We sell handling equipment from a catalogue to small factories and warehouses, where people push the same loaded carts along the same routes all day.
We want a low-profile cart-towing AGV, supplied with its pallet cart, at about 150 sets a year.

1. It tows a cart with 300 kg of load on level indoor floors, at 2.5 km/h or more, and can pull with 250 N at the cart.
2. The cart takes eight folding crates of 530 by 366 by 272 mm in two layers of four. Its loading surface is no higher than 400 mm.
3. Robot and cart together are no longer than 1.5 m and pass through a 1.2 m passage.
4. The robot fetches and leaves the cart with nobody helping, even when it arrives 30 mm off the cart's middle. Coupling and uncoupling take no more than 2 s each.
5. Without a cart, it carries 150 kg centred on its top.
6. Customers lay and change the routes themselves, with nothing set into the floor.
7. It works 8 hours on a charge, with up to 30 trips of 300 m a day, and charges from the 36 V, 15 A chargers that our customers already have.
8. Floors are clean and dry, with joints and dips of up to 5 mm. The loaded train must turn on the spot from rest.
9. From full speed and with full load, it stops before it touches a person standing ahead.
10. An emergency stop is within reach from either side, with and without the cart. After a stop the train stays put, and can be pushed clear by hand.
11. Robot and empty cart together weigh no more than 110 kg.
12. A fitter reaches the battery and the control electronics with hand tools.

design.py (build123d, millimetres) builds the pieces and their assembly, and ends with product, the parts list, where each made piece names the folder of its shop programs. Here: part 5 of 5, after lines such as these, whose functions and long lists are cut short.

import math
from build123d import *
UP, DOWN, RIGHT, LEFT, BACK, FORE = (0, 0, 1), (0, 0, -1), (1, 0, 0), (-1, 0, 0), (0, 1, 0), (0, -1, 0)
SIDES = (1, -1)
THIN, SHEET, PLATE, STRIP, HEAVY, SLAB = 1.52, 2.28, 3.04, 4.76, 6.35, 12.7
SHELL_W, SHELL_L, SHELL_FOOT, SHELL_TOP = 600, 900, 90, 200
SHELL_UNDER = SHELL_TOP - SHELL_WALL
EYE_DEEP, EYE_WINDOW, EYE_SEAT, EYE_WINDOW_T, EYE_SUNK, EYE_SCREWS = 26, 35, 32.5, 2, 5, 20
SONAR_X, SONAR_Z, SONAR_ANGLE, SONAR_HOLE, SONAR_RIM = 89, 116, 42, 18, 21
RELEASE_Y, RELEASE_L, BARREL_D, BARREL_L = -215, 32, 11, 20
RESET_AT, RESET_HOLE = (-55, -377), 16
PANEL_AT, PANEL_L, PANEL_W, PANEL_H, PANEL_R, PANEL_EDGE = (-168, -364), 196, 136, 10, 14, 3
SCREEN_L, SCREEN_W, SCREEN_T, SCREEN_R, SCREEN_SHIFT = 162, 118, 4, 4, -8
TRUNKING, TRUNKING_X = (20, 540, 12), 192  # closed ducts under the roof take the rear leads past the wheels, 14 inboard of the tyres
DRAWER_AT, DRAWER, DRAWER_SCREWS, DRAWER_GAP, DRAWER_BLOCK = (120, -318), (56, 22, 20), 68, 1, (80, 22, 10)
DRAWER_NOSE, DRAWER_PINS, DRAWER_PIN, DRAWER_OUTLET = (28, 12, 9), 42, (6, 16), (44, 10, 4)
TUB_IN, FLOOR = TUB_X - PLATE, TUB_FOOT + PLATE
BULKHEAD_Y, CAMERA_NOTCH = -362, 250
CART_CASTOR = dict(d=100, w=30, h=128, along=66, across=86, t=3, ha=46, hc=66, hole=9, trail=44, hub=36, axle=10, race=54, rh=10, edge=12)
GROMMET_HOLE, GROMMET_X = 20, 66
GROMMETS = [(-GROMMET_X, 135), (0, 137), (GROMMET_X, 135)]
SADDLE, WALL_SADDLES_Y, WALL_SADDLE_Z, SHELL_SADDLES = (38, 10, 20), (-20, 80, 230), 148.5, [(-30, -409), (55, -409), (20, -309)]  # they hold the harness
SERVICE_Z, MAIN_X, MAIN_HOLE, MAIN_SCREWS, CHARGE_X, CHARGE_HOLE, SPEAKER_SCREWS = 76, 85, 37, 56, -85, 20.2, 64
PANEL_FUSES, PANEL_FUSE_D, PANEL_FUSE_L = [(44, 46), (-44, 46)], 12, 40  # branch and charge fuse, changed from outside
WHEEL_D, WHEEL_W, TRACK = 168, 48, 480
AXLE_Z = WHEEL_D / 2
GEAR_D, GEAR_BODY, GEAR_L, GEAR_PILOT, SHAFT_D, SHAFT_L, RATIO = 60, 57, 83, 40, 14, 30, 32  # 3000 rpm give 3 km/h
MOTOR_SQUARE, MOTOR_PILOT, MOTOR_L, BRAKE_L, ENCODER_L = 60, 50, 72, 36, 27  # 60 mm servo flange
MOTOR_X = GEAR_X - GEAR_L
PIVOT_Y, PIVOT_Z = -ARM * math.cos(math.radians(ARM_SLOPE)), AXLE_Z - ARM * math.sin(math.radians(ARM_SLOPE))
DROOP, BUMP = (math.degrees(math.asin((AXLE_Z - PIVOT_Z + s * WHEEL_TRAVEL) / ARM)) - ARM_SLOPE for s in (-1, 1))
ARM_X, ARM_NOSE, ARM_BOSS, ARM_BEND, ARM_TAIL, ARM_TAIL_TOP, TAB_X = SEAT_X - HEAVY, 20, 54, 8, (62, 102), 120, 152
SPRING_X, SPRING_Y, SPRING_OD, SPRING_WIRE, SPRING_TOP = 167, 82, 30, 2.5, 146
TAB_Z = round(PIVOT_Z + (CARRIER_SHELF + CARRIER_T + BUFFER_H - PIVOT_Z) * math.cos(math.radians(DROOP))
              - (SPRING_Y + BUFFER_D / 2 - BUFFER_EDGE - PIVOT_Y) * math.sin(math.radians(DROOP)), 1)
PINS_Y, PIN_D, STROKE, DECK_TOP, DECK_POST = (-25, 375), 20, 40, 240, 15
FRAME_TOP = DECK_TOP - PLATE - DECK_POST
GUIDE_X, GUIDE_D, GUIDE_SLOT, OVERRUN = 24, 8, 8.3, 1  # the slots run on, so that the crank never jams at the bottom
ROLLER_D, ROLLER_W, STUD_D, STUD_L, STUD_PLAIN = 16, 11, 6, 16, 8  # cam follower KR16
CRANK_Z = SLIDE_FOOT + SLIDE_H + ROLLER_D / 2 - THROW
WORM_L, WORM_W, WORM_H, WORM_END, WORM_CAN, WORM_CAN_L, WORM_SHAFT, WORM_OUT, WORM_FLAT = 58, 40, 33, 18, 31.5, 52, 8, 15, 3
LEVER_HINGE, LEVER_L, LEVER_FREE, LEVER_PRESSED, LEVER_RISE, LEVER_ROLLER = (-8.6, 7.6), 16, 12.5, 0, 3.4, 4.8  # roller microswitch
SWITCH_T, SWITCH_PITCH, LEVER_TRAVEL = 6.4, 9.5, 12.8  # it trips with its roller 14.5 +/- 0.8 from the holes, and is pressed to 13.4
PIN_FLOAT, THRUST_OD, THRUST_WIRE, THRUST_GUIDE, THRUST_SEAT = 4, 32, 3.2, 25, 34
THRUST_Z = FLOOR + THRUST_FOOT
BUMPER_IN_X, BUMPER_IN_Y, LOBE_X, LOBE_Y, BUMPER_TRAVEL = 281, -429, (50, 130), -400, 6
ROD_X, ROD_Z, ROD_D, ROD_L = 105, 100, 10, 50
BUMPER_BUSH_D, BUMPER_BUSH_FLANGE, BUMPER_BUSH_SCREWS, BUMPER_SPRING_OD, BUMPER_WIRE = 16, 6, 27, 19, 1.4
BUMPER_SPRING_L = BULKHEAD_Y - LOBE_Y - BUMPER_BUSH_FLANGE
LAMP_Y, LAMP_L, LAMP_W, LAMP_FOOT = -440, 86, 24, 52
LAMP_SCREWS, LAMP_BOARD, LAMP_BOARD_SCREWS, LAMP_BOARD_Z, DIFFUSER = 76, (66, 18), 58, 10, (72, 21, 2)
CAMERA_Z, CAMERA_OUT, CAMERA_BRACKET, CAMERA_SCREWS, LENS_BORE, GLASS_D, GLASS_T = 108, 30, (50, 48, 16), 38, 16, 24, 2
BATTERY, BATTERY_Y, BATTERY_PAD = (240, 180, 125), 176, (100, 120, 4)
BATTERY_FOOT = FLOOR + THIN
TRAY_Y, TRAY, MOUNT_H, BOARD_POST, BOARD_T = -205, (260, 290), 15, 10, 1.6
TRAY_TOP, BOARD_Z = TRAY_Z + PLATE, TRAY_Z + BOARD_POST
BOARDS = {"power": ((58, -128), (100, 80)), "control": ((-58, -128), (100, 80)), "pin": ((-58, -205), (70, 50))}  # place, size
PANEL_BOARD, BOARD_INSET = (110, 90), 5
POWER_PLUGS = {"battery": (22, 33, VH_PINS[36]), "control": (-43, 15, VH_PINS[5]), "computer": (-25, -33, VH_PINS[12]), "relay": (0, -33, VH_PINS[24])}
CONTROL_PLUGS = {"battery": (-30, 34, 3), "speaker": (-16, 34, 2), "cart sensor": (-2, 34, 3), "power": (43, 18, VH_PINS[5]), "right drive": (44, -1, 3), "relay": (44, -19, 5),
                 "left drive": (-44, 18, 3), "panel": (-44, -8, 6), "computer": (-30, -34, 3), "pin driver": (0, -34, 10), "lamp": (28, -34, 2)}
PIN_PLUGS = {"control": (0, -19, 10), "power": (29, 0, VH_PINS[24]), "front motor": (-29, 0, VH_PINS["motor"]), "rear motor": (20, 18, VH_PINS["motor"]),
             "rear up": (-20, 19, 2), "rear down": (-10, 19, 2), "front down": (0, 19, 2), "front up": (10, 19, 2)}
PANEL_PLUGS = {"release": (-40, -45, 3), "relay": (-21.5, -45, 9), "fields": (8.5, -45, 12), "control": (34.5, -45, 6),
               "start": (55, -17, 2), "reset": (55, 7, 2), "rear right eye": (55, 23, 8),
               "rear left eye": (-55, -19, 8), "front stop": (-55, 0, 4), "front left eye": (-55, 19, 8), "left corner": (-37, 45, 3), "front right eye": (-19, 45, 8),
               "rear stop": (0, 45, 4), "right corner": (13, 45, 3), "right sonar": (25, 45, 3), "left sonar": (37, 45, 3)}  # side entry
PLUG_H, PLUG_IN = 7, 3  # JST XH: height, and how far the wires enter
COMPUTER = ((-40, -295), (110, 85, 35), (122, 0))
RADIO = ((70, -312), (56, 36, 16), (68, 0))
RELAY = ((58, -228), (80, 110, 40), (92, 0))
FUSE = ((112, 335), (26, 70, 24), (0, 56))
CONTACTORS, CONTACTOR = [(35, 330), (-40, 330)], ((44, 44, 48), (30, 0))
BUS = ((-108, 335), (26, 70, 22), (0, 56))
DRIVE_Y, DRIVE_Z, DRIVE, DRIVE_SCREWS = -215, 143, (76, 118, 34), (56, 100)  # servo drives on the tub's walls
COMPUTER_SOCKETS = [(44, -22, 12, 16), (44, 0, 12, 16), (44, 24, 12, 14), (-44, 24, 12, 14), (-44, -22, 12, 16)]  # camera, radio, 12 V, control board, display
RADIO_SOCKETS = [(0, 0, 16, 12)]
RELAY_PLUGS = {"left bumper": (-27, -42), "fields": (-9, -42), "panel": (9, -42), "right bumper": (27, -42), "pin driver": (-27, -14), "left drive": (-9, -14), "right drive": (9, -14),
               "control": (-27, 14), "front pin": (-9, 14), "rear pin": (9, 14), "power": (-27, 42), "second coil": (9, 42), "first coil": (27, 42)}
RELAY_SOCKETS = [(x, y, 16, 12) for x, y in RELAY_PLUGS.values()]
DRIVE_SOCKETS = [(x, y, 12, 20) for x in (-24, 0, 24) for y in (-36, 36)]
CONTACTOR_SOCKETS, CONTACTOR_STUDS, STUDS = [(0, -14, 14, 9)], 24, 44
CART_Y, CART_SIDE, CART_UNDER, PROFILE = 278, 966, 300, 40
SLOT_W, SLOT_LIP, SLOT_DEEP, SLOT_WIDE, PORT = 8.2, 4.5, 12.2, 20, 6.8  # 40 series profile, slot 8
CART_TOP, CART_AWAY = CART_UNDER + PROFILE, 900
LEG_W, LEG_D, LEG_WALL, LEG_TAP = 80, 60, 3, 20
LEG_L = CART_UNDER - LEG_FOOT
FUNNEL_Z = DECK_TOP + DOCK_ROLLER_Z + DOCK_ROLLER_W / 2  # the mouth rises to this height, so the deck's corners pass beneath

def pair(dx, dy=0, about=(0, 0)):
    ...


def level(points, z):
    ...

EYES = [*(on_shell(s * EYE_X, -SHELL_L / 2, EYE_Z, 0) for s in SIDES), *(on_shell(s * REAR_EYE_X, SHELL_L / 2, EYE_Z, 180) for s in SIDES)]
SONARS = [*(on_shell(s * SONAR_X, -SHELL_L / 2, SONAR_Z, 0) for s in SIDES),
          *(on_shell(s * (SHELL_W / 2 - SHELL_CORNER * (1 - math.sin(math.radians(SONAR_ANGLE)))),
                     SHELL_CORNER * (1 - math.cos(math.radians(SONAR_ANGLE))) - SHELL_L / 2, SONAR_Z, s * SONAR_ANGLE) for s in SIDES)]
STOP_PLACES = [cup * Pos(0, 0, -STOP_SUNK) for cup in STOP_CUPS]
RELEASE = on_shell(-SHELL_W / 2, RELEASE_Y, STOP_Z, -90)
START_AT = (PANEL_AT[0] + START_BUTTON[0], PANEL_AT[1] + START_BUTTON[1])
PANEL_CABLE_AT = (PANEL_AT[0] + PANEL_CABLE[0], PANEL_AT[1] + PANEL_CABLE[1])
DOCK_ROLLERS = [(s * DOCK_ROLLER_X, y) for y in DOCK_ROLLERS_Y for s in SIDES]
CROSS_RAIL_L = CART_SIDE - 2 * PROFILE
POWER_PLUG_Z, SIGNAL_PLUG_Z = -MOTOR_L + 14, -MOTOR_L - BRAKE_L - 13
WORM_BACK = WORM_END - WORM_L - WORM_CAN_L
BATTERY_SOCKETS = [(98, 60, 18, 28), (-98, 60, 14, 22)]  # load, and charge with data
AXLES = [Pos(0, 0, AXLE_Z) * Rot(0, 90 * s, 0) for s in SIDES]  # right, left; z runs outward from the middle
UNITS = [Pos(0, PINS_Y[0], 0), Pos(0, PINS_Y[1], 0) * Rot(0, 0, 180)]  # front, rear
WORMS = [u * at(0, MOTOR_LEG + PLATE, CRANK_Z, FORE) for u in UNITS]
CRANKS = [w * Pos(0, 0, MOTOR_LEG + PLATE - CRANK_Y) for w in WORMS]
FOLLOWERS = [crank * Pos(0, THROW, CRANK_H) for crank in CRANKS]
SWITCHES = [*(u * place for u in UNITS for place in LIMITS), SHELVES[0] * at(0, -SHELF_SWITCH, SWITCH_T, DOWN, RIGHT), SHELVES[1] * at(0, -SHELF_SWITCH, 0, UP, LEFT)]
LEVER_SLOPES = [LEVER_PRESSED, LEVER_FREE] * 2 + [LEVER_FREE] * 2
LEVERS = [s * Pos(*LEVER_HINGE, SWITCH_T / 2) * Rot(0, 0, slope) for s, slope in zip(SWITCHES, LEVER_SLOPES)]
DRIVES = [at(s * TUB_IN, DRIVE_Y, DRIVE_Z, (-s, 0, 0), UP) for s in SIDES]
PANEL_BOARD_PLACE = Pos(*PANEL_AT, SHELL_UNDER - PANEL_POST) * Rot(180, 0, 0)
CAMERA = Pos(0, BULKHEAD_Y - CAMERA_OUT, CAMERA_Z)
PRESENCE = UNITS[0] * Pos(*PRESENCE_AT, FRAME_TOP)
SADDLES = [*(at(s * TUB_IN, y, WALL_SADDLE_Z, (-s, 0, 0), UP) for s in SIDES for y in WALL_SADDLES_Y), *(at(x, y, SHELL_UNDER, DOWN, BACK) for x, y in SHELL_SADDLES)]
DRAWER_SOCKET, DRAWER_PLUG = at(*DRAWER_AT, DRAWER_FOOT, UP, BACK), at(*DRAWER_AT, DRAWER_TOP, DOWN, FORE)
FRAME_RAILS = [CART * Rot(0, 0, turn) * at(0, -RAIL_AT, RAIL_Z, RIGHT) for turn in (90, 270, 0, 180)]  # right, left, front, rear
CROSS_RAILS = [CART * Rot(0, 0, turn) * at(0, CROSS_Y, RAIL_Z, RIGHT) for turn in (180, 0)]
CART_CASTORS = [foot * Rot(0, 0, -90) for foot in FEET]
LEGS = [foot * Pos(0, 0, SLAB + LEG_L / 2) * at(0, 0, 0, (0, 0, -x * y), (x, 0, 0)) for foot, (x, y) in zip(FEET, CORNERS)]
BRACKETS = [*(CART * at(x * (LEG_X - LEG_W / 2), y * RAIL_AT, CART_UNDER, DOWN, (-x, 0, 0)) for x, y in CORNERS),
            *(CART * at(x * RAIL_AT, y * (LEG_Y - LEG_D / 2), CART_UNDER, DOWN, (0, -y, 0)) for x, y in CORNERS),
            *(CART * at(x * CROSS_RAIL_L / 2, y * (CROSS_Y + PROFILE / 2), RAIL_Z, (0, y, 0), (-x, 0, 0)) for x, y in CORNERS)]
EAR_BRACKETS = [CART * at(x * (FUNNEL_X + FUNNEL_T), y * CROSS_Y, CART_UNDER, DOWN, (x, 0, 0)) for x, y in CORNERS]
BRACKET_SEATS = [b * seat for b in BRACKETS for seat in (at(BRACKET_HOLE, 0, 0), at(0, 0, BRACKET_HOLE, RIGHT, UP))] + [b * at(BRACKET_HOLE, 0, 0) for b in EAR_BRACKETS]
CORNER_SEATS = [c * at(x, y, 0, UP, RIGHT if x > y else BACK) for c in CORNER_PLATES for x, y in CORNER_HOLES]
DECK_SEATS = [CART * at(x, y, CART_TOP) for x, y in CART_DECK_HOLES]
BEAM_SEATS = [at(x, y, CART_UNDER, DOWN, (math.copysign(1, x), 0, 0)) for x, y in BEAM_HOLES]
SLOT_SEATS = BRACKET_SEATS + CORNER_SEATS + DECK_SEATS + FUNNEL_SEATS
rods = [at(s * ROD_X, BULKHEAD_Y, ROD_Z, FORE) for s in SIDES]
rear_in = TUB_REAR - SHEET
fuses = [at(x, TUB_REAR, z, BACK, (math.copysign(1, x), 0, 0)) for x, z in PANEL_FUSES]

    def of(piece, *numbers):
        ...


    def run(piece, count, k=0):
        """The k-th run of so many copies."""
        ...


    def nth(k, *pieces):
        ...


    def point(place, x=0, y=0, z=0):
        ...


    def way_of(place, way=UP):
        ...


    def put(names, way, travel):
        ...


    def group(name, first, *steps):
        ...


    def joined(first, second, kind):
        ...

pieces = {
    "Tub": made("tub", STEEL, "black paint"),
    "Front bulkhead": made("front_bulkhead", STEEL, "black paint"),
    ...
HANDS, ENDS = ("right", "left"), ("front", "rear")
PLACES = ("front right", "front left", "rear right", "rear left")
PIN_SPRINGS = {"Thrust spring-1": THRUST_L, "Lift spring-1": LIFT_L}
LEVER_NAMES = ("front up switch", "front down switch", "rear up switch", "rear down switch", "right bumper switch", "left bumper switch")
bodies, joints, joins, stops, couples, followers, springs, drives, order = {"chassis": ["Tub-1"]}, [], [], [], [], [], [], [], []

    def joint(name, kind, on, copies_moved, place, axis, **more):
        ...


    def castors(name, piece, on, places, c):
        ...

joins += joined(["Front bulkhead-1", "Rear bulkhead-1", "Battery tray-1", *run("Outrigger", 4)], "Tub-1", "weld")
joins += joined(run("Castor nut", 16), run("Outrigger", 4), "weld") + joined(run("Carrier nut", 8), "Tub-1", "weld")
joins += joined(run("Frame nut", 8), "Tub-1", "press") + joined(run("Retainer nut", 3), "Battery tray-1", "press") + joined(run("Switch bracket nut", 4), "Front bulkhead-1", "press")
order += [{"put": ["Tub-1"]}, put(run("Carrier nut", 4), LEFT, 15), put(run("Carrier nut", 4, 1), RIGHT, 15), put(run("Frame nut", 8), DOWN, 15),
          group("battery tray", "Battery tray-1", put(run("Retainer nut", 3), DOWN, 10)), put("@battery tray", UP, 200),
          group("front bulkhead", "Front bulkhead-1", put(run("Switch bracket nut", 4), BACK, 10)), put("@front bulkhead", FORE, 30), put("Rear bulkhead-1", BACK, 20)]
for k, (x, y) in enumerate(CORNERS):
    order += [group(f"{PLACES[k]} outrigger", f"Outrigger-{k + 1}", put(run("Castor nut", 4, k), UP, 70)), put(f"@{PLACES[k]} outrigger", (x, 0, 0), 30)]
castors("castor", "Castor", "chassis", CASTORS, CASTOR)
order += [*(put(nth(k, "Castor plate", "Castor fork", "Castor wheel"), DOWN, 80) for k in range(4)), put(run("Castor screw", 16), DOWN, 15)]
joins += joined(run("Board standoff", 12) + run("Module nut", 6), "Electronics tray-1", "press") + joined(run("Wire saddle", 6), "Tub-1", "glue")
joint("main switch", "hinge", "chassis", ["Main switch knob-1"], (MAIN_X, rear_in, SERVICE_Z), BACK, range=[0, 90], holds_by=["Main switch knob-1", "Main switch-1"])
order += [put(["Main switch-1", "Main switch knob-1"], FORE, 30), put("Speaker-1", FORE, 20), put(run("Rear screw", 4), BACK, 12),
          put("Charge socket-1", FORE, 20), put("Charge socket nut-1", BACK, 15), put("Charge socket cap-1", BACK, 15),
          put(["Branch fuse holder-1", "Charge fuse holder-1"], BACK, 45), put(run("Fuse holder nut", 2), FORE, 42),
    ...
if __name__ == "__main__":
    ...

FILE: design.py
    # Drive modules
    for k, (hand, s) in enumerate(zip(HANDS, SIDES)):
        out, inward, arm, carrier = (s, 0, 0), (-s, 0, 0), f"{hand.title()} arm-1", f"{hand.title()} carrier-1"
        bushes, inner_rings, outer_rings = (of(piece, k + 1, k + 3) for piece in ("Pivot bush", "Bearing inner ring", "Bearing outer ring"))
        axle = (s * TRACK / 2, 0, AXLE_Z)
        # The arm's range runs from buffer to buffer; it drops below 0 only into a dip in the floor
        joint(f"{hand} arm", "hinge", "chassis", [arm, *bushes, *inner_rings, *run("Spindle screw", 4, k), *run("Gearhead screw", 4, k), *run("Servo screw", 4, k),
                                                  *nth(k, "Pivot tube", "Spring spigot", "Spigot screw", "Spindle", "Inner spacer", "Spindle circlip", "Gearhead housing", "Servo stator", "Servo brake", "Servo encoder")],
              (s * ARM_X, PIVOT_Y, PIVOT_Z), RIGHT, range=[round(DROOP, 2), round(BUMP, 2)])
        joint(f"{hand} wheel", "hinge", f"{hand} arm", [*outer_rings, *run("Hub cap screw", 6, k), *run("Rim screw", 8, k),
                                                        *nth(k, "Hub", "Hub seal", "Bearing spacer", "Clamp ring", "Hub cap", "Hub cover", "Rim", "Tyre", "Gearhead output", "Wheel key")], axle, RIGHT)
        joint(f"{hand} rotor", "hinge", f"{hand} arm", nth(k, "Servo rotor", "Gearhead input"), axle, RIGHT)
        couples.append({"follows": f"{hand} rotor", "drive": f"{hand} wheel", "ratio": RATIO, "between": nth(k, "Gearhead input", "Gearhead output"), "unit": True})
        # 0.64 N m (1.9 peak) x 32 x 0.9, and 3000 rpm / 32: 0.82 m/s
        drives.append({"joint": f"{hand} wheel", "by": nth(k, "Servo stator", "Servo rotor"), "rated": 18.4, "peak": 55, "speed": 562, "brake": True})
        stops += [{"joint": f"{hand} arm", "at": round(angle, 2), "between": [arm, rubber]} for angle, rubber in zip((BUMP, DROOP), run("Buffer rubber", 2, k))]
        springs.append({"copy": f"Suspension spring-{k + 1}", "from": [f"{hand} arm", [s * SPRING_X, SPRING_Y, TAB_Z + HEAVY]], "to": ["chassis", [s * SPRING_X, SPRING_Y, SPRING_TOP]]})
        joins += [[arm, f"Pivot tube-{k + 1}", "weld"], [f"Adjuster nut-{k + 1}", carrier, "press"], [*nth(k, "Tyre", "Rim"), "overmould"], [*nth(k, "Hub seal", "Hub"), "press"],
                  [f"Pivot pin-{k + 1}", carrier, "press"], [*nth(k, "Pivot circlip", "Pivot pin"), "snap"], [*nth(k, "Spindle circlip", "Spindle"), "snap"],
                  *joined(bushes, f"Pivot tube-{k + 1}", "press"), *joined(outer_rings, f"Hub-{k + 1}", "press"), [*nth(k, "Hub cover", "Hub cap"), "glue"]]
        order += [group(f"{hand} hub", f"Hub-{k + 1}", put(nth(k, "Hub seal"), inward, 20), put([inner_rings[0], outer_rings[0]], out, 70),
                        put(nth(k, "Bearing spacer", "Inner spacer"), out, 60), put([inner_rings[1], outer_rings[1]], out, 40)),
                  group(f"{hand} wheel", f"Rim-{k + 1}", put(nth(k, "Tyre"), out, 60)),  # the tyre is moulded onto the rim, not pushed on
                  group(f"{hand} gearhead", nth(k, "Gearhead housing", "Gearhead output", "Gearhead input"), put(nth(k, "Wheel key"), way_of(AXLES[k], RIGHT), 30)),
                  group(f"{hand} arm", arm, put(nth(k, "Pivot tube"), out, 60), put(bushes[0], inward, 20), put(bushes[1], out, 20),
                        put(nth(k, "Spring spigot"), UP, 20), put(nth(k, "Spigot screw"), UP, 25),
                        put(nth(k, "Spindle"), out, 20), put(run("Spindle screw", 4, k), inward, 20),
                        put(f"@{hand} gearhead", inward, 100), put(run("Gearhead screw", 4, k), out, 40),
                        put(f"@{hand} hub", out, 80), put(nth(k, "Spindle circlip"), out, 25), put(nth(k, "Clamp ring"), out, 25), put(nth(k, "Hub cap"), out, 30),
                        put(run("Hub cap screw", 6, k), out, 20), put(nth(k, "Hub cover"), out, 10), put(f"@{hand} wheel", out, 70), put(run("Rim screw", 8, k), out, 35)),
                  group(f"{hand} drive", carrier, put(nth(k, "Adjuster nut"), DOWN, 10), {"put": [f"@{hand} arm"], "path": [[0, 0, 10], [0, 390, 0]]},
                        put(nth(k, "Pivot pin"), inward, 105), put(nth(k, "Pivot shim"), out, 10), put(nth(k, "Pivot circlip"), out, 10),
                        *(put(nth(2 * k + j, "Buffer stud", "Buffer rubber"), way, 8) for j, way in enumerate((DOWN, UP))),
                        put(nth(k, "Suspension spring"), UP, 12), put(nth(k, "Spring cap"), BACK, 60), put(nth(k, "Adjuster locknut"), UP, 10), put(nth(k, "Adjuster screw"), UP, 35),
                        put(nth(k, "Servo stator", "Servo rotor", "Servo brake", "Servo encoder"), inward, 60), put(run("Servo screw", 4, k), inward, 140)),
                  put(f"@{hand} drive", out, 140), put(run("Carrier screw", 4, k), out, 24)]

    # Camera, bumper and lamp
    joins += [["Camera window-1", "Camera bracket-1", "glue"], ["Bumper edge-1", "Bumper carrier-1", "glue"], ["Lamp diffuser-1", "Lamp housing-1", "glue"]]
    joins += joined(run("Camera dowel", 2), "Camera bracket-1", "press") + joined(run("Lamp insert", 4), "Lamp housing-1", "press")
    joins += joined(run("Grommet", 3), "Front bulkhead-1", "snap")
    joint("bumper", "slide", "chassis", ["Bumper carrier-1", "Bumper edge-1", "Lamp housing-1", "Lamp board-1", "Lamp diffuser-1", *run("Lamp insert", 4), *run("Lamp board screw", 2),
                                         *run("Lamp screw", 2), *run("Bumper block", 2), *run("Bumper block screw", 4), *run("Bumper rod", 2)],
          (0, BULKHEAD_Y, ROD_Z), BACK, range=[0, BUMPER_TRAVEL])
    stops += [{"joint": "bumper", "at": 0, "between": ["Bumper rod-1", "Bumper bush-1"]}, {"joint": "bumper", "at": BUMPER_TRAVEL, "between": ["Bumper block-1", "Bumper bush-1"]}]
    springs += [{"copy": f"Bumper spring-{k + 1}", "from": ["chassis", point(rod, z=BUMPER_BUSH_FLANGE)], "to": ["bumper", point(rod, z=BUMPER_BUSH_FLANGE + BUMPER_SPRING_L)]} for k, rod in enumerate(rods)]
    order += [put(run("Grommet", 3), FORE, 12),
              group("camera", "Camera bracket-1", put(run("Camera dowel", 2), BACK, 12), put("Camera window-1", DOWN, 10), put("Camera-1", UP, 20), put(run("Camera screw", 2), UP, 25)),
              put("@camera", FORE, 40), put(run("Camera bracket screw", 2), BACK, 15),
              put(run("Bumper bush", 2), FORE, 25), {"put": run("Bumper bush screw", 4), "path": [[0, 30, 0], [0, 0, 120]]},
              *(group(f"{hand} bumper switch", f"Switch bracket-{k + 1}", put(nth(k + 4, "Switch case", "Switch lever"), UP, 20),
                      put(run("Switch screw", 2, k + 4), UP, 14), put(run("Switch nut", 2, k + 4), DOWN, 8)) for k, hand in enumerate(HANDS)),
              *(put(f"@{hand} bumper switch", FORE, 30) for hand in HANDS), put(run("Switch bracket screw", 4), FORE, 30),
              put(run("Bumper spring", 2), FORE, 40),
              group("lamp", "Lamp housing-1", put(run("Lamp insert", 2), DOWN, 20), put(run("Lamp insert", 2, 1), UP, 10), put("Lamp board-1", DOWN, 15),
                    put(run("Lamp board screw", 2), DOWN, 20), put("Lamp diffuser-1", DOWN, 10)),
              group("bumper", "Bumper carrier-1", put("Bumper edge-1", DOWN, 20), put(run("Bumper block", 2), UP, 20), put(run("Bumper block screw", 4), DOWN, 20),
                    put("@lamp", DOWN, 30), put(run("Lamp screw", 2), UP, 15)),
              put("@bumper", FORE, 300), put(run("Bumper rod", 2), BACK, 70)]

    # The shell's socket, servo drives and battery
    joins += joined(run("Drawer nut", 4), "Drawer bracket-1", "press")
    order += [group("drawer socket", "Drawer bracket-1", put(run("Drawer nut", 2), DOWN, 10), put(run("Drawer nut", 2, 1), LEFT, 10), put("Drawer socket-1", UP, 10), put(run("Drawer screw", 2), UP, 25)),
              put("@drawer socket", UP, 80), put(run("Drawer bracket screw", 2), RIGHT, 15)]
    for k, s in enumerate(SIDES):
        order += [put(nth(k, "Servo drive"), (-s, 0, 0), 30), put(run("Servo drive screw", 8)[k::2], (s, 0, 0), 12)]
    joins.append(["Battery pad-1", "Battery retainer-1", "glue"])
    order += [put("Battery-1", UP, 200), group("retainer", "Battery retainer-1", put("Battery pad-1", DOWN, 10)), put("@retainer", UP, 100), put(run("Retainer screw", 3), UP, 12)]

    # Coupling units: a spring lifts the pin, by a plunger that rides with it, and the crank's roller presses it down. The front pin has the thrust spring, the rear one a light spring
    springs += [{"copy": spring, "from": ["chassis", [0, y, THRUST_Z]], "to": [f"{end} pin", [0, y, THRUST_Z + length]]} for end, y, (spring, length) in zip(ENDS, PINS_Y, PIN_SPRINGS.items())]
    # Under the cart the front pin stops on the socket's roof; without the cart it rises 4 more, to the ends of its slots
    tops = ["Coupling pin-1", "Round liner-1"], ["Guide sleeve-3", "Coupling frame-2"]
    for k, (end, unit, lowest) in enumerate(zip(ENDS, UNITS, (PIN_FLOAT - STROKE - OVERRUN, -STROKE - OVERRUN))):
        to_motor, to_slots, across = way_of(unit, BACK), way_of(unit, FORE), [way_of(unit, way) for way in (RIGHT, LEFT)]
        frame, block, pin = nth(k, "Coupling frame", "Pin block", "Coupling pin")
        joint(f"{end} crank", "hinge", "chassis", nth(k, "Worm shaft", "Crank", "Crank set screw", "Follower stud", "Follower nut"), point(CRANKS[k]), to_motor)
        joint(f"{end} roller", "hinge", f"{end} crank", nth(k, "Follower roller"), point(FOLLOWERS[k], z=ROLLER_W / 2), to_motor)
        joint(f"{end} pin", "slide", "chassis", [pin, block, *nth(k, "Pin circlip", "Switch cam", "Thrust plunger"), *run("Guide sleeve", 2, k), *run("Guide screw", 2, k)],
              point(unit, z=FRAME_TOP), UP, range=[lowest, 0])
        drives.append({"joint": f"{end} crank", "by": nth(k, "Worm gearbox", "Worm shaft"), "rated": 4.9, "peak": 7, "speed": 126})
        followers.append({"joint": f"{end} pin", "between": [block, f"Follower roller-{k + 1}"], "toward": 1})
        stops += [{"joint": f"{end} pin", "at": 0, "between": tops[k]}, {"joint": f"{end} pin", "at": lowest, "between": [f"Guide sleeve-{2 * k + 1}", frame]}]
        joins += [[f"Pin circlip-{k + 1}", pin, "snap"], *joined(run("Pin bush", 2, k), f"Pin guide-{k + 1}", "press")]
        sensor = [put("Cart sensor nut-1", UP, 20), put("Cart sensor-1", DOWN, 25), put("Cart sensor nut-2", DOWN, 45)] if end == "front" else []
        order += [group(f"{end} crank", f"Crank-{k + 1}", put(nth(k, "Follower stud", "Follower roller"), to_slots, 20), put(nth(k, "Follower nut"), to_motor, 12)),
                  group(f"{end} pin", block, put(pin, UP, 25), put(nth(k, "Pin circlip"), DOWN, 10)),
                  group(f"{end} guide", f"Pin guide-{k + 1}", *(put(bush, way, 20) for bush, way in zip(run("Pin bush", 2, k), (DOWN, UP)))),
                  group(f"{end} coupling", frame, put(nth(k, "Worm gearbox", "Worm motor", "Worm shaft"), to_motor, 25), put(run("Worm screw", 4, k), to_slots, 20),
                        put(nth(k, "Nut plate"), DOWN, 80), put(f"@{end} crank", to_slots, 15), put(nth(k, "Crank set screw"), across[0], 15),
                        *(put(nth(2 * k + j, "Switch case", "Switch lever"), way, 20) for j, way in enumerate(across)),
                        put(run("Switch screw", 4, k), to_slots, 14), put(run("Switch nut", 4, k), to_motor, 8),
                        put(f"@{end} guide", UP, 45), put(run("Pin guide screw", 4, k), UP, 18),
                        put(f"@{end} pin", DOWN, 160), put(run("Guide sleeve", 2, k), to_slots, 15), put(nth(k, "Switch cam"), to_slots, 20), put(run("Guide screw", 2, k), to_slots, 25), *sensor),
                  put(f"@{end} coupling", UP, 120), put(run("Deck standoff", 4, k), UP, 15)]
    for k, name in enumerate(LEVER_NAMES):
        free = LEVER_SLOPES[k] - LEVER_FREE
        joint(name, "hinge", "chassis", nth(k, "Switch lever"), point(LEVERS[k]), way_of(LEVERS[k], DOWN), range=[free, free + LEVER_TRAVEL])
        followers.append({"joint": name, "between": [f"Switch lever-{k + 1}", f"Switch cam-{k // 2 + 1}" if k < 4 else "Bumper carrier-1"], "toward": -1})

    # Shell and deck
    joins += joined(run("Shell block", 4), "Shell-1", "glue") + joined(run("Shell insert", 8), run("Shell block", 4), "press") + joined(run("Shell pad", 2), "Tub-1", "glue")
    joins += joined(run("Eye insert", 4), "Shell-1", "snap") + joined(run("Eye window", 4), run("Eye insert", 4), "glue") + joined(run("Ultrasonic sensor", 4), "Shell-1", "glue")
    joins += joined(run("Panel insert", 4), "Panel bezel-1", "press") + joined(run("Wiper ring", 2), "Deck-1", "glue")
    shell_saddles = run("Wire saddle", len(SADDLES))[2 * len(WALL_SADDLES_Y):]
    joins += joined([*run("Stop cup", 3), *run("Trunking", 2), "Drawer block-1", *shell_saddles], "Shell-1", "glue") + [["Panel gasket-1", "Panel bezel-1", "glue"]]
    joins += joined(run("Drawer insert", 2), "Drawer block-1", "press")
    joins += [["Touch display-1", "Panel bezel-1", "glue"], ["Deck label-1", "Shell-1", "glue"], ["Clipboard-1", "Shell-1", "rests"]]
    for k, (end, place) in enumerate(zip((*ENDS, "front right"), STOP_PLACES)):
        joint(f"{end} stop button", "slide", "chassis", nth(k, "Stop button head"), point(place), way_of(place, DOWN), range=[0, 5], holds_by=nth(k, "Stop button head", "Stop button"))
    joint("brake release", "hinge", "chassis", ["Brake release barrel-1"], point(RELEASE), way_of(RELEASE, DOWN), range=[0, 90], holds_by=["Brake release barrel-1", "Brake release switch-1"])
    for k, (place, (x, y)) in enumerate(zip(PLACES, DOCK_ROLLERS)):
        joint(f"{place} dock roller", "hinge", "chassis", nth(k, "Dock roller"), (x, y, FUNNEL_Z), UP)
    order += [*(group(f"shell block {k + 1}", f"Shell block-{k + 1}", put(run("Shell insert", 2, k), DOWN, 12)) for k in range(4)),
              *(group(f"{place} eye", f"Eye insert-{k + 1}", put(nth(k, "Eye O-ring"), way_of(EYES[k], DOWN), 35), put(nth(k, "Range sensor"), way_of(EYES[k]), 40), put(run("Range sensor screw", 2, k), way_of(EYES[k], DOWN), 12),
                      put(nth(k, "Eye window"), way_of(EYES[k]), 15)) for k, place in enumerate(PLACES)),
              group("drawer block", "Drawer block-1", put(run("Drawer insert", 2), DOWN, 12)),
              group("panel", "Panel bezel-1", put(run("Panel insert", 4), DOWN, 10), put("Panel gasket-1", DOWN, 10), put("Touch display-1", UP, 10)),
              group("shell", "Shell-1", *(put(f"@shell block {k + 1}", DOWN, 50) for k in range(4)),
                    *(put(f"@{place} eye", way_of(EYES[k]), 45) for k, place in enumerate(PLACES)),
                    *(put(nth(k, "Ultrasonic sensor"), way_of(place), 25) for k, place in enumerate(SONARS)),
                    put([*shell_saddles, *run("Trunking", 2)], DOWN, 20), put("@drawer block", DOWN, 20), put("Drawer plug-1", DOWN, 20), put(run("Drawer screw", 2, 1), DOWN, 25),
                    put(["Brake release switch-1", "Brake release barrel-1"], way_of(RELEASE), 40), put("Brake release nut-1", way_of(RELEASE, DOWN), 35),
                    put("Reset button-1", UP, 30), put("Reset button nut-1", DOWN, 25),
                    put("@panel", UP, 15), put("Start button-1", UP, 30), put("Start button nut-1", DOWN, 15), put(run("Panel standoff", 4), DOWN, 110), put("Panel board-1", DOWN, 110),
                    put(run("Panel board screw", 4), DOWN, 100),
                    *(step for k, place in enumerate(STOP_PLACES) for step in (
                        put(nth(k, "Stop cup"), way_of(place), 40), put(nth(k, "Stop button", "Stop button head"), way_of(place), 55),
                        *({"put": nth(k, piece), "path": [way_of(place, (0, 0, -45)), [0, 0, -100]]} for piece in ("Stop button nut", "Stop button contacts")))),
                    put("Deck label-1", UP, 10)),
              put(run("Shell pad", 2), UP, 10), put("@shell", UP, 220), put(run("Shell screw", 8), DOWN, 15),
              group("deck", "Deck-1", put(run("Wiper ring", 2), DOWN, 45), *(put(nth(k, "Dock roller stud", "Dock roller"), UP, 20) for k in range(4)),
                    put(run("Dock roller nut", 4), DOWN, 45)),
              put("@deck", UP, 90), put(run("Deck screw", 8), UP, 15),
              put(["Clipboard-1", "Clipboard sheet-1", "Clipboard clip-1"], UP, 30)]

    cart_pieces = {"Frame rail": 4, "Cross rail": 2, "Cart leg": 4, "Slot nut": len(SLOT_SEATS), "Beam nut": 4, "Corner bracket": len(BRACKETS + EAR_BRACKETS),
                   "Bracket screw": len(BRACKET_SEATS), "Corner plate": 4, "Cart deck": 1, "Top screw": len(CORNER_SEATS + DECK_SEATS), "Funnel guide": 2, "Funnel screw": 4,
                   "Socket beam": 1, "Beam screw": 4, "Round liner": 1, "Slotted liner": 1, "Liner screw": 4, "Liner washer": 4, "Liner nut": 4,
                   "Funnel ear screw": 4, "Leg screw": 8, "Foot plate": 4, "Foot screw": 8, "Cart castor plate": 4,
                   "Cart castor screw": 16, "Crate base": 8, "Crate walls": 8, "Crate rim": 8, "Crate lid": 4, "Crate flaps": 4}
    joint("cart", "slide", "chassis", [copy for piece, count in cart_pieces.items() for copy in run(piece, count)], (0, CART_Y, FUNNEL_Z), BACK,
          range=[0, CART_AWAY], comes_out=True, after={"front crank": 180, "rear crank": 180})
    castors("cart castor", "Cart castor", "cart", CART_CASTORS, CART_CASTOR)
    joins += joined(run("Crate base", 4), "Cart deck-1", "rests")
    joins += [[f"Crate base-{k + 5}", f"Crate rim-{k + 1}", "rests"] for k in range(4)] + [[f"Crate lid-{k + 1}", f"Crate rim-{k + 5}", "rests"] for k in range(4)]
    nuts = [*zip(run("Slot nut", len(SLOT_SEATS)), SLOT_SEATS), *zip(run("Beam nut", 4), BEAM_SEATS)]

    def with_nuts(name, place, length, width):
        """A profile with its nuts slid in from the nearer end."""
        steps = []
        for nut, seat in nuts:
            x, y, z = (place.inverse() * seat * Pos(0, 0, -SLOT_LIP)).position
            if max(abs(x), abs(y)) < width / 2 and abs(z) < length / 2:
                steps.append((abs(z), put(nut, way_of(place, UP if z > 0 else DOWN), round(length / 2 - abs(z) + 20))))
        return group(name.lower(), name, *(step for _, step in sorted(steps, key=lambda step: step[0])))

    for piece, places, *size in (("Frame rail", FRAME_RAILS, CART_SIDE, PROFILE), ("Cross rail", CROSS_RAILS, CROSS_RAIL_L, PROFILE), ("Cart leg", LEGS, LEG_L, LEG_W)):
        order += [with_nuts(name, place, *size) for name, place in zip(run(piece, len(places)), places)]

    def bracket_steps(k, place, screws):
        return [put(f"Corner bracket-{k + 1}", way_of(place, (0.7071, 0, 0.7071)), 30),
                *({"put": [screw], "path": [way_of(place, way), way_of(place, (40, 0, 40)), way_of(place, (0, 60, 0))]} for screw, way in zip(screws, ((0, 0, 18), (18, 0, 0))))]

    brackets = [bracket_steps(k, place, run("Bracket screw", 2, k)) for k, place in enumerate(BRACKETS)]
    ears = [bracket_steps(len(BRACKETS) + k, place, nth(2 * len(BRACKETS) + k, "Bracket screw") + nth(k, "Funnel ear screw")) for k, place in enumerate(EAR_BRACKETS)]
    order += [*(group(f"{place} leg", f"@cart leg-{k + 1}", put(nth(k, "Foot plate"), DOWN, 20), put(run("Foot screw", 2, k), DOWN, 35),
                      put(nth(k, "Cart castor plate", "Cart castor fork", "Cart castor wheel"), DOWN, 30), put(run("Cart castor screw", 4, k), DOWN, 15)) for k, place in enumerate(PLACES)),
              group("socket beam", "Socket beam-1", put(["Round liner-1", "Slotted liner-1"], UP, 60), put(run("Liner screw", 4), DOWN, 40),
                    put(run("Liner washer", 4), UP, 25), put(run("Liner nut", 4), UP, 25)),
              group("cart", "@frame rail-1", put(["@cross rail-1", "@cross rail-2"], UP, 50), put("@frame rail-2", LEFT, 20), *(step for steps in brackets[8:] for step in steps),
                    put("@frame rail-3", FORE, 20), put("@frame rail-4", BACK, 20), put([*run("Corner plate", 4), "Cart deck-1"], UP, 20), put(run("Top screw", cart_pieces["Top screw"]), UP, 18),
                    *(put(f"@{place} leg", DOWN, 20) for place in PLACES), put(run("Leg screw", 8), UP, 65), *(step for steps in brackets[:8] for step in steps),
                    put("Funnel guide-1", LEFT, 20), put("Funnel guide-2", RIGHT, 20),
                    *({"put": run("Funnel screw", 2, k), "path": [[-20 * s, 0, 0], [0, 0, -60]]} for k, s in enumerate(SIDES)), *(step for steps in ears for step in steps),
                    put("@socket beam", DOWN, 20), put(run("Beam screw", 4), DOWN, 18)),
              put("@cart", UP, 320),
              *(put(nth(k, "Crate base", "Crate walls", "Crate rim"), UP, 300) for k in range(8)), *(put(nth(k, "Crate lid", "Crate flaps"), UP, 40) for k in range(4))]

    # Supply rails
    #   36 V, 40 A: battery, fuse, main switch. From there, through two contactors in series, to both servo drives (7.5 A each, 22 A peak; all leads 4 mm2),
    #     and through a 7.5 A fuse to the power board (2 A, 4.3 A peak, 1 mm2). All returns meet on the return bar.
    #     The charge socket goes through a 20 A fuse to the battery's own charge port (15 A for 3 h, 2.5 mm2); the battery reports its pilot loop to the control board, which then holds the drives off.
    #   24 V, 5 A, power board: safety relay, which with both contactor coils takes 0.5 A, and feeds the four range sensors and the drives' logic (0.5 A), the brakes (0.6 A)
    #     and, by two contacts in series, the pin driver board (1.5 A, 3 A peak; both leads 0.5 mm2). A 1 A fuse on the panel board guards the shell's 24 V leads.
    #   12 V, 3 A, power board: vision computer (1.8 A), which feeds camera, wireless module and display by USB.
    #   5 V, 3 A, power board: control board, which feeds lamp, cart sensor, speaker and panel board; that reads the ultrasonic sensors and the start button (0.8 A).
    # Each servo drive feeds its motor and 24 V brake by one cable and reads its encoder by another; CAN joins it to the control board.
    # The pin driver board has a bridge for each worm motor and an input for each of the four limit switches, whose commons it feeds with 24 V through a 0.1 A fuse.
    # Safety relay
    #   Inputs: range sensors 8, stop buttons 2, bumper 2, brake release 2, pins down 2, reset 1, the control board's run line 1; speed and direction from each drive's encoder repeat.
    #   Contacts: contactor coils 2, pins' supply 2. Safe outputs: the drives' quick stop 2, their brake release 2, field select 4. Signal outputs: STOPPED and RELEASED to the control board.
    #   Inputs and outputs are on at 24 V. The control board reads the signals through dividers, and its optocoupler passes the relay's own 24 V to the run line.
    #   Protective stop: something in a range sensor's field opens the quick-stop outputs. The drives ramp down at 0.6 m/s2 and hold, and start again by themselves 2 s after the field is clear.
    #   Emergency stop: a stop button, a bumper switch, the run line dropping, overspeed or a ramp not kept. After the same ramp, or at once if it isn't kept, the contactors and the pins' 24 V drop,
    #     the brakes close and the worms hold; only the reset button closes them again.
    #   Brake release: the key opens the contactors and, only once both wheels stand still, feeds the brakes so that the train can be pushed clear, even with the bumper pressed. A stop button
    #     or more than 0.3 m/s closes them again. Work ends at 15 % charge to leave it a reserve.
    # The relay picks the range sensors' field, by two of the four select lines, from speed, direction and the pins. Stopping ways are with 300 kg, and 0.15 s to respond.
    #   ahead to 0.83 m/s: stops in 0.70 m, guards 1 m, 1.07 wide       ahead to 0.5 m/s: stops in 0.28 m, guards 0.5 m, 1.07 wide
    #   ahead to 0.25 m/s: stops in 0.09 m, guards 0.4 m, 1.04 wide     in a bend, to 0.3 m/s: stops in 0.12 m, guards 0.4 m ahead and behind the cart, the fans' full width
    #   astern to 0.3 m/s, both pins down: stops in 0.12 m, guards 0.3 m, 0.7 wide, so that it passes between the cart's legs
    #   astern to 0.3 m/s, a pin up or its lead broken: looks under the cart and guards to 0.3 m behind its rear rail (625 from the lenses), 1.07 wide, with the rear legs cut out
    #   The ultrasonic sensors slow it earlier; the bumper is the last resort.
    def cable(d, colour, *corners, moving=None):
        """Straight runs joined by bends; the first corner may lie on a moving body, with a free loop after it."""
        points = [Vector(corner) for corner in corners]
        ways = [(b - a).normalized() for a, b in zip(points, points[1:])]
        through = [(points[0], ways[0])]
        for corner, before, after in zip(points[1:], ways, ways[1:]):
            back = 3.5 * d * math.tan(math.radians(before.get_angle(after)) / 2)
            through += [(corner - before * back, before), (corner + after * back, after)]
        through.append((points[-1], ways[-1]))
        if moving:
            del through[1]
        return {"d": d, "finish": f"{colour} rubber",
                "through": [[moving if moving and not k else "chassis", [round(v, 1) for v in p], [round(v, 3) for v in way]] for k, (p, way) in enumerate(through)]}

    def twin(wire, *apart):
        """The same way for the lead and its return."""
        return [{**wire, "finish": finish, "through": [[body, [round(v + s * a / 2, 1) for v, a in zip(p, apart)], way] for body, p, way in wire["through"]]}
                for s, finish in zip(SIDES, (wire["finish"], "black rubber"))]

    def above(p, z):
        return p[0], p[1], z

    def hop(d, colour, start, end, z, *between):
        """Up from one plug, along at a height, and down into another."""
        return cable(d, colour, start, above(start, z), *(p if len(p) == 3 else above(p, z) for p in between), above(end, z), end)

    def plugs(board, places):
        return {name: (BOARDS[board][0][0] + x, BOARDS[board][0][1] + y, BOARD_Z + BOARD_T + PLUG_H) for name, (x, y, _) in places.items()}

    def sockets(place, height, places):
        return [point(place, x, y, height + 2) for x, y, *_ in places]

    power, control, pin_driver = plugs("power", POWER_PLUGS), plugs("control", CONTROL_PLUGS), plugs("pin", PIN_PLUGS)
    panel = {name: point(PANEL_BOARD_PLACE, *(max(PLUG_IN - side / 2, min(side / 2 - PLUG_IN, v)) for v, side in zip(place, PANEL_BOARD)), BOARD_T + PLUG_H / 2)
             for name, place in PANEL_PLUGS.items()}
    computer, radio, relay = (sockets(Pos(*m[0], TRAY_TOP), m[1][2], places) for m, places in ((COMPUTER, COMPUTER_SOCKETS), (RADIO, RADIO_SOCKETS), (RELAY, RELAY_SOCKETS)))
    relay = dict(zip(RELAY_PLUGS, relay))
    right_drive, left_drive = (sorted(sockets(place, DRIVE[2], DRIVE_SOCKETS), key=lambda p: (-p[1], p[2])) for place in DRIVES)  # rear row, then front row, upward
    load_port, charge_port = sockets(Pos(0, BATTERY_Y, BATTERY_FOOT), BATTERY[2], BATTERY_SOCKETS)
    fuse = level(pair(0, STUDS, FUSE[0]), FLOOR + FUSE[1][2] + 9)
    branch, charge = ([point(place, z=-PANEL_FUSE_L), point(place, 5.5, 0, 12 - PANEL_FUSE_L)] for place in fuses)  # end tag, side tag
    bar = level([(BUS[0][0], BUS[0][1] + s * STUDS / 2) for s in (-1, 0, 1)], FLOOR + BUS[1][2] + 9)
    poles = level([p for x, y in CONTACTORS for p in pair(CONTACTOR_STUDS, 0, (x, y + 9))[::-1]], FLOOR + CONTACTOR[0][2] + 9)
    coils = [sockets(Pos(*place, FLOOR), CONTACTOR[0][2], CONTACTOR_SOCKETS)[0] for place in CONTACTORS]
    main_in, main_out = ((MAIN_X + s * 11, rear_in - 44, SERVICE_Z) for s in SIDES)

    drawer_plug, drawer_socket = ({name: point(half, s * along, DRAWER[1] / 2 + DRAWER_OUTLET[2], DRAWER[2] / 2) for name, along in (("relay", 15), ("fields", 5), ("control", -5), ("display", -15))}
                                  for half, s in ((DRAWER_PLUG, -1), (DRAWER_SOCKET, 1)))
    duct = SHELL_UNDER - TRUNKING[2] + 3.5

    def beside(p, x=0, y=0, z=0):
        return p[0] + x, p[1] + y, p[2] + z

    def lane(x, z, start, end):
        return (x, start, z), (x, end, z)

    def along_nose(y, z):
        return (-60, y, z), (70, y, z)

    def into_drive(socket, reach, *before):
        return (*before, beside(socket, -math.copysign(reach, socket[0])), socket)

    cables = [
        # 36 V
        cable(4.5, "red", beside(load_port, 4, 7), beside(load_port, 4, 7, 20), (110, 280, 180), (112, 284, 110), above(fuse[0], 90), fuse[0]),
        cable(4.5, "black", beside(load_port, -4, -7), beside(load_port, -4, -7, 20), (88, 279, 180), (88, 279, 140), (-108, 279, 140), above(bar[0], 100), bar[0]),
        cable(4.5, "red", fuse[1], main_in),
        cable(4.5, "red", main_out, beside(main_out, y=-8), beside(poles[0], 9, 7, 2), poles[0]),
        hop(4.5, "red", poles[1], poles[2], 104),
        cable(4.2, "red", poles[3], above(poles[3], 112), *into_drive(right_drive[4], 30, (131, 300, 112), *lane(131, 136, 250, -120), (66, -150, 133), (62, -205, 135))),
        cable(4.2, "red", poles[3], beside(poles[3], 0, -8, 20), *into_drive(left_drive[4], 30, (126, 292, 106), *lane(126, 136, 250, -105), (-45, -130, 133), (-50, -205, 135))),
        cable(4.2, "black", bar[1], above(bar[1], 120), *into_drive(right_drive[5], 30, (131, 300, 120), *lane(131, 142, 250, -120), (80, -150, 150), (72, -200, 167))),
        cable(4.2, "black", bar[2], above(bar[2], 125), *into_drive(left_drive[5], 30, (126, 300, 125), *lane(126, 142, 255, -105), (-60, -130, 150), (-72, -200, 167))),
        cable(4.2, "red", main_out, beside(branch[0], 6, -14), branch[0]),
        cable(2.6, "red", branch[1], (133, branch[1][1], branch[1][2]), (133, 330, 128), *lane(133, 148, 270, -75), above(beside(power["battery"], 2), 148), beside(power["battery"], 2)),
        cable(2.6, "black", bar[2], beside(bar[2], 0, 8, 36), (-20, 347, 111), (128, 355, 128), *lane(128, 148, 270, -68), above(beside(power["battery"], -2), 152), beside(power["battery"], -2)),
        cable(3.4, "red", (CHARGE_X + 4, rear_in - 13.5, SERVICE_Z - 4), (CHARGE_X + 4, charge[1][1], SERVICE_Z - 4), beside(charge[1], -14), charge[1]),
        cable(3.4, "red", charge[0], beside(charge[0], y=-18), (-74, 366, 112), (-84, 348, 146), (-88, 312, 146), (-92, 280, 180), above(beside(charge_port, 3, 5), 180), beside(charge_port, 3, 5)),
        cable(5, "black", (CHARGE_X - 4, rear_in - 13.5, SERVICE_Z + 4), (CHARGE_X - 4, 384, SERVICE_Z + 4), (-98, 350, 140), (-100, 300, 182), above(beside(charge_port, -2, 5), 182), beside(charge_port, -2, 5)),
        cable(3, "grey", beside(charge_port, y=-6), beside(charge_port, 0, -6, 16), (-132, 190, 175), (-132, 130, 148), (-132, -70, 148), above(control["battery"], 148), control["battery"]),
        # Low voltages
        hop(3.5, "grey", power["control"], control["power"], 80),
        hop(3.5, "grey", power["computer"], computer[2], 104, (10, -180)),
        hop(3.5, "grey", power["relay"], relay["power"], 106),
        # Stop circuit
        *(hop(3, "yellow", coil, relay[name], z, *lane(x, 154, 294, -100), (relay[name][0], -150, 122)) for coil, name, x, z in zip(coils, ("first coil", "second coil"), (133, 128), (112, 108))),
        hop(3.5, "yellow", relay["pin driver"], pin_driver["power"], 110),
        hop(3.5, "yellow", control["relay"], relay["control"], 114),
        *(cable(4.5, "yellow", relay[f"{hand} drive"], above(relay[f"{hand} drive"], drive[3][2]), *into_drive(drive[3], 12)) for hand, drive in zip(HANDS, (right_drive, left_drive))),
        # The make contact of each pin's down switch
        *(cable(1.6, "yellow", point(SWITCHES[k], -8, -9.3, SWITCH_T / 2), point(SWITCHES[k], -8, -18, SWITCH_T / 2), *way, above(relay[name], z), relay[name])
          for k, name, z, way in ((1, "front pin", 124, [(-60, -100, 130)]),
                                  (3, "rear pin", 126, [(66, 416, 108), (120, 396, 104), *lane(124.5, 158, 290, -90), (92, -150, 140), (84, -200, 128)]))),
        *(cable(2.6, "yellow", point(SWITCHES[4 + k], 0.8, -9.3, SWITCH_T / 2), (s * 76, -367, 88), (s * GROMMET_X, -378, 112),
                (s * GROMMET_X, -378, 132), (s * GROMMET_X, -330, 132), above(relay[f"{hand} bumper"], 112), relay[f"{hand} bumper"]) for k, (hand, s) in enumerate(zip(HANDS, SIDES))),
        # Servo motors, encoders and CAN
        *(cable(6, "orange", point(AXLES[k], 0, -MOTOR_SQUARE / 2 - 8, MOTOR_X + POWER_PLUG_Z), (s * 118, -92, AXLE_Z), *into_drive(drive[0], 36, (s * 72, -128, 100)), moving=f"{hand} arm")
          for k, (hand, s, drive) in enumerate(zip(HANDS, SIDES, (right_drive, left_drive)))),
        *(cable(4.5, "green", point(AXLES[k], 0, -34, MOTOR_X + SIGNAL_PLUG_Z), (s * 41, -82, AXLE_Z), *into_drive(drive[1], 50, (s * 48, -112, 124)), moving=f"{hand} arm")
          for k, (hand, s, drive) in enumerate(zip(HANDS, SIDES, (right_drive, left_drive)))),
        cable(3.5, "violet", control["right drive"], above(control["right drive"], 167), (40, right_drive[2][1], 167), right_drive[2]),
        cable(3.5, "violet", control["left drive"], above(control["left drive"], 167), *into_drive(left_drive[2], 24)),
        # Coupling units
        hop(4.5, "grey", control["pin driver"], pin_driver["control"], 82),
        *(cable(1.8, colour, point(WORMS[0], WORM_BACK - 8, s * WORM_CAN / 3, -WORM_H / 2), (-128 - s, 42, CRANK_Z + s * WORM_CAN / 3), *lane(-128 - s, 161 + s, 10, -90), (-90, -150, 158 + 2 * s),
                (-90, -170, 104 + 2 * s), above(beside(pin_driver["front motor"], y=-s * 1.25), 92 + 2 * s), beside(pin_driver["front motor"], y=-s * 1.25)) for s, colour in zip(SIDES, ("red", "black"))),
        *(cable(1.8, colour, point(WORMS[1], WORM_BACK - 8, s * WORM_CAN / 3, -WORM_H / 2), (128 + s, 308, CRANK_Z + s * WORM_CAN / 3), *lane(128 + s, 161 + s, 280, -85),
                above(beside(pin_driver["rear motor"], -s * 1.25), 161 + s), beside(pin_driver["rear motor"], -s * 1.25)) for s, colour in zip(SIDES, ("red", "black"))),
        *(cable(2.6, "grey", point(SWITCHES[k], 0.8, -9.3, SWITCH_T / 2), point(SWITCHES[k], 0.8, -24, SWITCH_T / 2), *way, above(pin_driver[name], z), pin_driver[name])
          for k, (name, z, way) in enumerate((("front up", 174, [(67, -100, 174)]), ("front down", 128, [(-67, -100, 124)]),
                                              ("rear up", 116, [(-131, 411, 154), (-131, -85, 154), (-84, -112, 120)]),
                                              ("rear down", 124, [(67, 411, 118), (-126, 411, 118), *lane(-126, 142, 390, -80)])))),
        cable(3.5, "grey", point(PRESENCE, z=-42), point(PRESENCE, z=-80), point(PRESENCE, 0, -68, -80), above(control["cart sensor"], 112), control["cart sensor"]),
        *twin(cable(1.6, "red", (-17, rear_in - 22, SERVICE_Z), (-32, rear_in - 22, SERVICE_Z), (-40, 377, SERVICE_Z), (-131, 374, 72), *lane(-131, 136, 300, -66), above(control["speaker"], 130), control["speaker"]), 1.6, 0, 1.6),
        # Vision and lamp
        cable(3.5, "black", point(CAMERA, 0, 14, GROMMETS[1][1] - CAMERA_Z), above(computer[0], GROMMETS[1][1]), computer[0]),
        hop(3.5, "black", computer[1], radio[0], 100),
        hop(3.5, "grey", control["computer"], computer[3], 102),
        *twin(cable(1.6, "red", (0, LAMP_Y + 6, LAMP_FOOT + LAMP_BOARD_Z + PLUG_H / 2), (0, -416, 68), (-40, -412, 76), (-40, -402, 138), (-GROMMET_X, -388, 138), (-GROMMET_X, -335, 138),
                    above(control["lamp"], 108), control["lamp"], moving="bumper"), 1.6, 1.6, 0),
        # From the drawer socket
        cable(5, "yellow", drawer_socket["relay"], beside(drawer_socket["relay"], -38), above(relay["panel"], 130), relay["panel"]),
        cable(5.5, "yellow", drawer_socket["fields"], beside(drawer_socket["fields"], -56), above(relay["fields"], 130), relay["fields"]),
        cable(4, "grey", drawer_socket["control"], beside(drawer_socket["control"], -95), (-30, -200, 180), above(control["panel"], 180), control["panel"]),
        cable(3.5, "black", drawer_socket["display"], beside(drawer_socket["display"], -130), above(computer[4], drawer_socket["display"][2]), computer[4]),
        # On the shell: to the drawer plug
        *(cable(d, colour, panel[name], beside(panel[name], y=out), (30, panel[name][1] + out, 183), beside(drawer_plug[name], -25), drawer_plug[name])
          for name, d, colour, out in (("relay", 5, "yellow", 27), ("fields", 5.5, "yellow", 20.5), ("control", 4, "grey", 14.5))),
        cable(3.5, "black", (*PANEL_CABLE_AT, SHELL_TOP + PANEL_H - SCREEN_T), above(PANEL_CABLE_AT, 168), (-60, -356, 168), (-10, -320, 182), (40, -320, 182), beside(drawer_plug["display"], -25), drawer_plug["display"]),
        # From the panel board
        cable(2, "grey", panel["reset"], beside(panel["reset"], 26), (RESET_AT[0] - 20, RESET_AT[1], 160), above(RESET_AT, 160), (*RESET_AT, SHELL_TOP - 24)),
        cable(2, "grey", panel["start"], beside(panel["start"], 10), beside(panel["start"], 16, 0, -12), above(START_AT, 170), (*START_AT, SHELL_TOP + PANEL_H - 24)),
        cable(2.6, "yellow", panel["release"], beside(panel["release"], y=20), (-232, -260, 160), point(RELEASE, z=-RELEASE_L - 24), point(RELEASE, z=-RELEASE_L)),
        # Two leads to each stop button, each with a core for either channel. The front right one lies in the rear one's feed, and needs no plug of its own
        *(cable(2.6, "yellow", beside(panel["front stop"], y=2.5 * s), beside(panel["front stop"], -14, 2.5 * s), (-234, -360 + 2.5 * s, 148 + 14 * s),
                beside(point(STOP_PLACES[0], 0, 14 * s, -72), y=-36), point(STOP_PLACES[0], 0, 14 * s, -72), point(STOP_PLACES[0], 0, 14 * s, -47)) for s in SIDES),
        *(cable(2.6, "yellow", beside(panel["rear stop"], 2.5 * s), beside(panel["rear stop"], 2.5 * s, -22 + 1.5 * s), (-125, -428 + 1.5 * s, 190), *along_nose(-408 + 1.5 * s, 190),
                (TRUNKING_X + 4 - 1.5 * s, -408 + 1.5 * s, duct), *way) for s, way in (
                    (1, [point(STOP_PLACES[2], 0, 14, -72), point(STOP_PLACES[2], 0, 14, -47)]),
                    (-1, [(TRUNKING_X + 5.5, 290, duct), point(STOP_PLACES[1], 0, -14, -72), point(STOP_PLACES[1], 0, -14, -47)]))),
        cable(2.6, "yellow", point(STOP_PLACES[2], 0, -14, -47), point(STOP_PLACES[2], 0, -14, -72), (TRUNKING_X + 2.5, -300, duct), (TRUNKING_X + 2.5, 290, duct),
              point(STOP_PLACES[1], 0, 14, -72), point(STOP_PLACES[1], 0, 14, -47)),
        *(cable(4.5, "black", panel[f"{name} eye"], *way, point(place, z=-EYE_DEEP - 28), point(place, z=-EYE_DEEP - 3.5)) for name, place, way in zip(PLACES, EYES, (
            [beside(panel["front right eye"], y=-28), (-100, -434, 182), *along_nose(-423, 182), above(point(EYES[0], z=-EYE_DEEP - 28), 182)],
            [beside(panel["front left eye"], -24), (-244, -393, 145)],
            [beside(panel["rear right eye"], 18), *along_nose(-398, 186), (TRUNKING_X - 4, -398, duct), (TRUNKING_X - 4, 360, duct)],
            [beside(panel["rear left eye"], -21), (-241, -312, duct), (-TRUNKING_X, -296, duct), (-TRUNKING_X, 360, duct)]))),
        *(cable(2.6, "grey", panel[name], *way, point(place, z=-38), point(place, z=-19)) for name, place, way in zip(("right sonar", "left sonar", "right corner", "left corner"), SONARS, (
            [beside(panel["right sonar"], y=-14), *along_nose(-414, 182), (SONAR_X, -412, 165)], [beside(panel["left sonar"], y=-10), (-SONAR_X, -412, 172)],
            [beside(panel["right corner"], y=-18), *along_nose(-418, 182), (130, -420, 188), (225, -415, 184)], [beside(panel["left corner"], y=-12), (-238, -412, 178)]))),
    ]

    TOW, LEAVE = 500, 660
    product = {
        "name": "Low-profile cart-towing AGV",
        "yearly": 150,
        "pieces": pieces, "bodies": bodies, "joints": joints, "joins": joins, "stops": stops, "couples": couples, "followers": followers,
        "springs": springs, "drives": drives, "cables": cables, "order": order,
        "rolls": {"along": list(FORE), "wheels": [*([f"{hand} wheel", f"Tyre-{k + 1}"] for k, hand in enumerate(HANDS)),
                                                  *([f"{place} {name} wheel", f"{name.capitalize()} wheel-{k + 1}"] for name in ("castor", "cart castor") for k, place in enumerate(PLACES))]},
        "tools": [{"on": "Deck-1", "at": [0, sum(PINS_Y) / 2, DECK_TOP], "payload_kg": 150}],
        "carries": [{"on": ["Deck-1"], "newtons": 1500}, {"on": ["Cart deck-1"], "newtons": 2943}, {"on": ["Coupling pin-1"], "newtons": 250, "way": list(BACK)}],
        "show": [{"light": True, "move": {"roll": TOW}, "seconds": 0.9},
                 {"move": {"front crank": 180, "rear crank": 180}, "seconds": 1.45, "steady": True},
                 {"move": {"roll": TOW + LEAVE, "cart": LEAVE}, "seconds": 1.2},
                 {"move": {"roll": TOW, "cart": 0}, "seconds": 2.2, "steady": True},
                 {"move": {"front crank": 360, "rear crank": 360}, "seconds": 1.45, "steady": True}],
        "spec": {"grams": 89000, "volts": 36, "run_hours": 8,
                 "loads": [{"joint": f"{hand} wheel", "newton_metres": 18.4} for hand in HANDS]},
    }
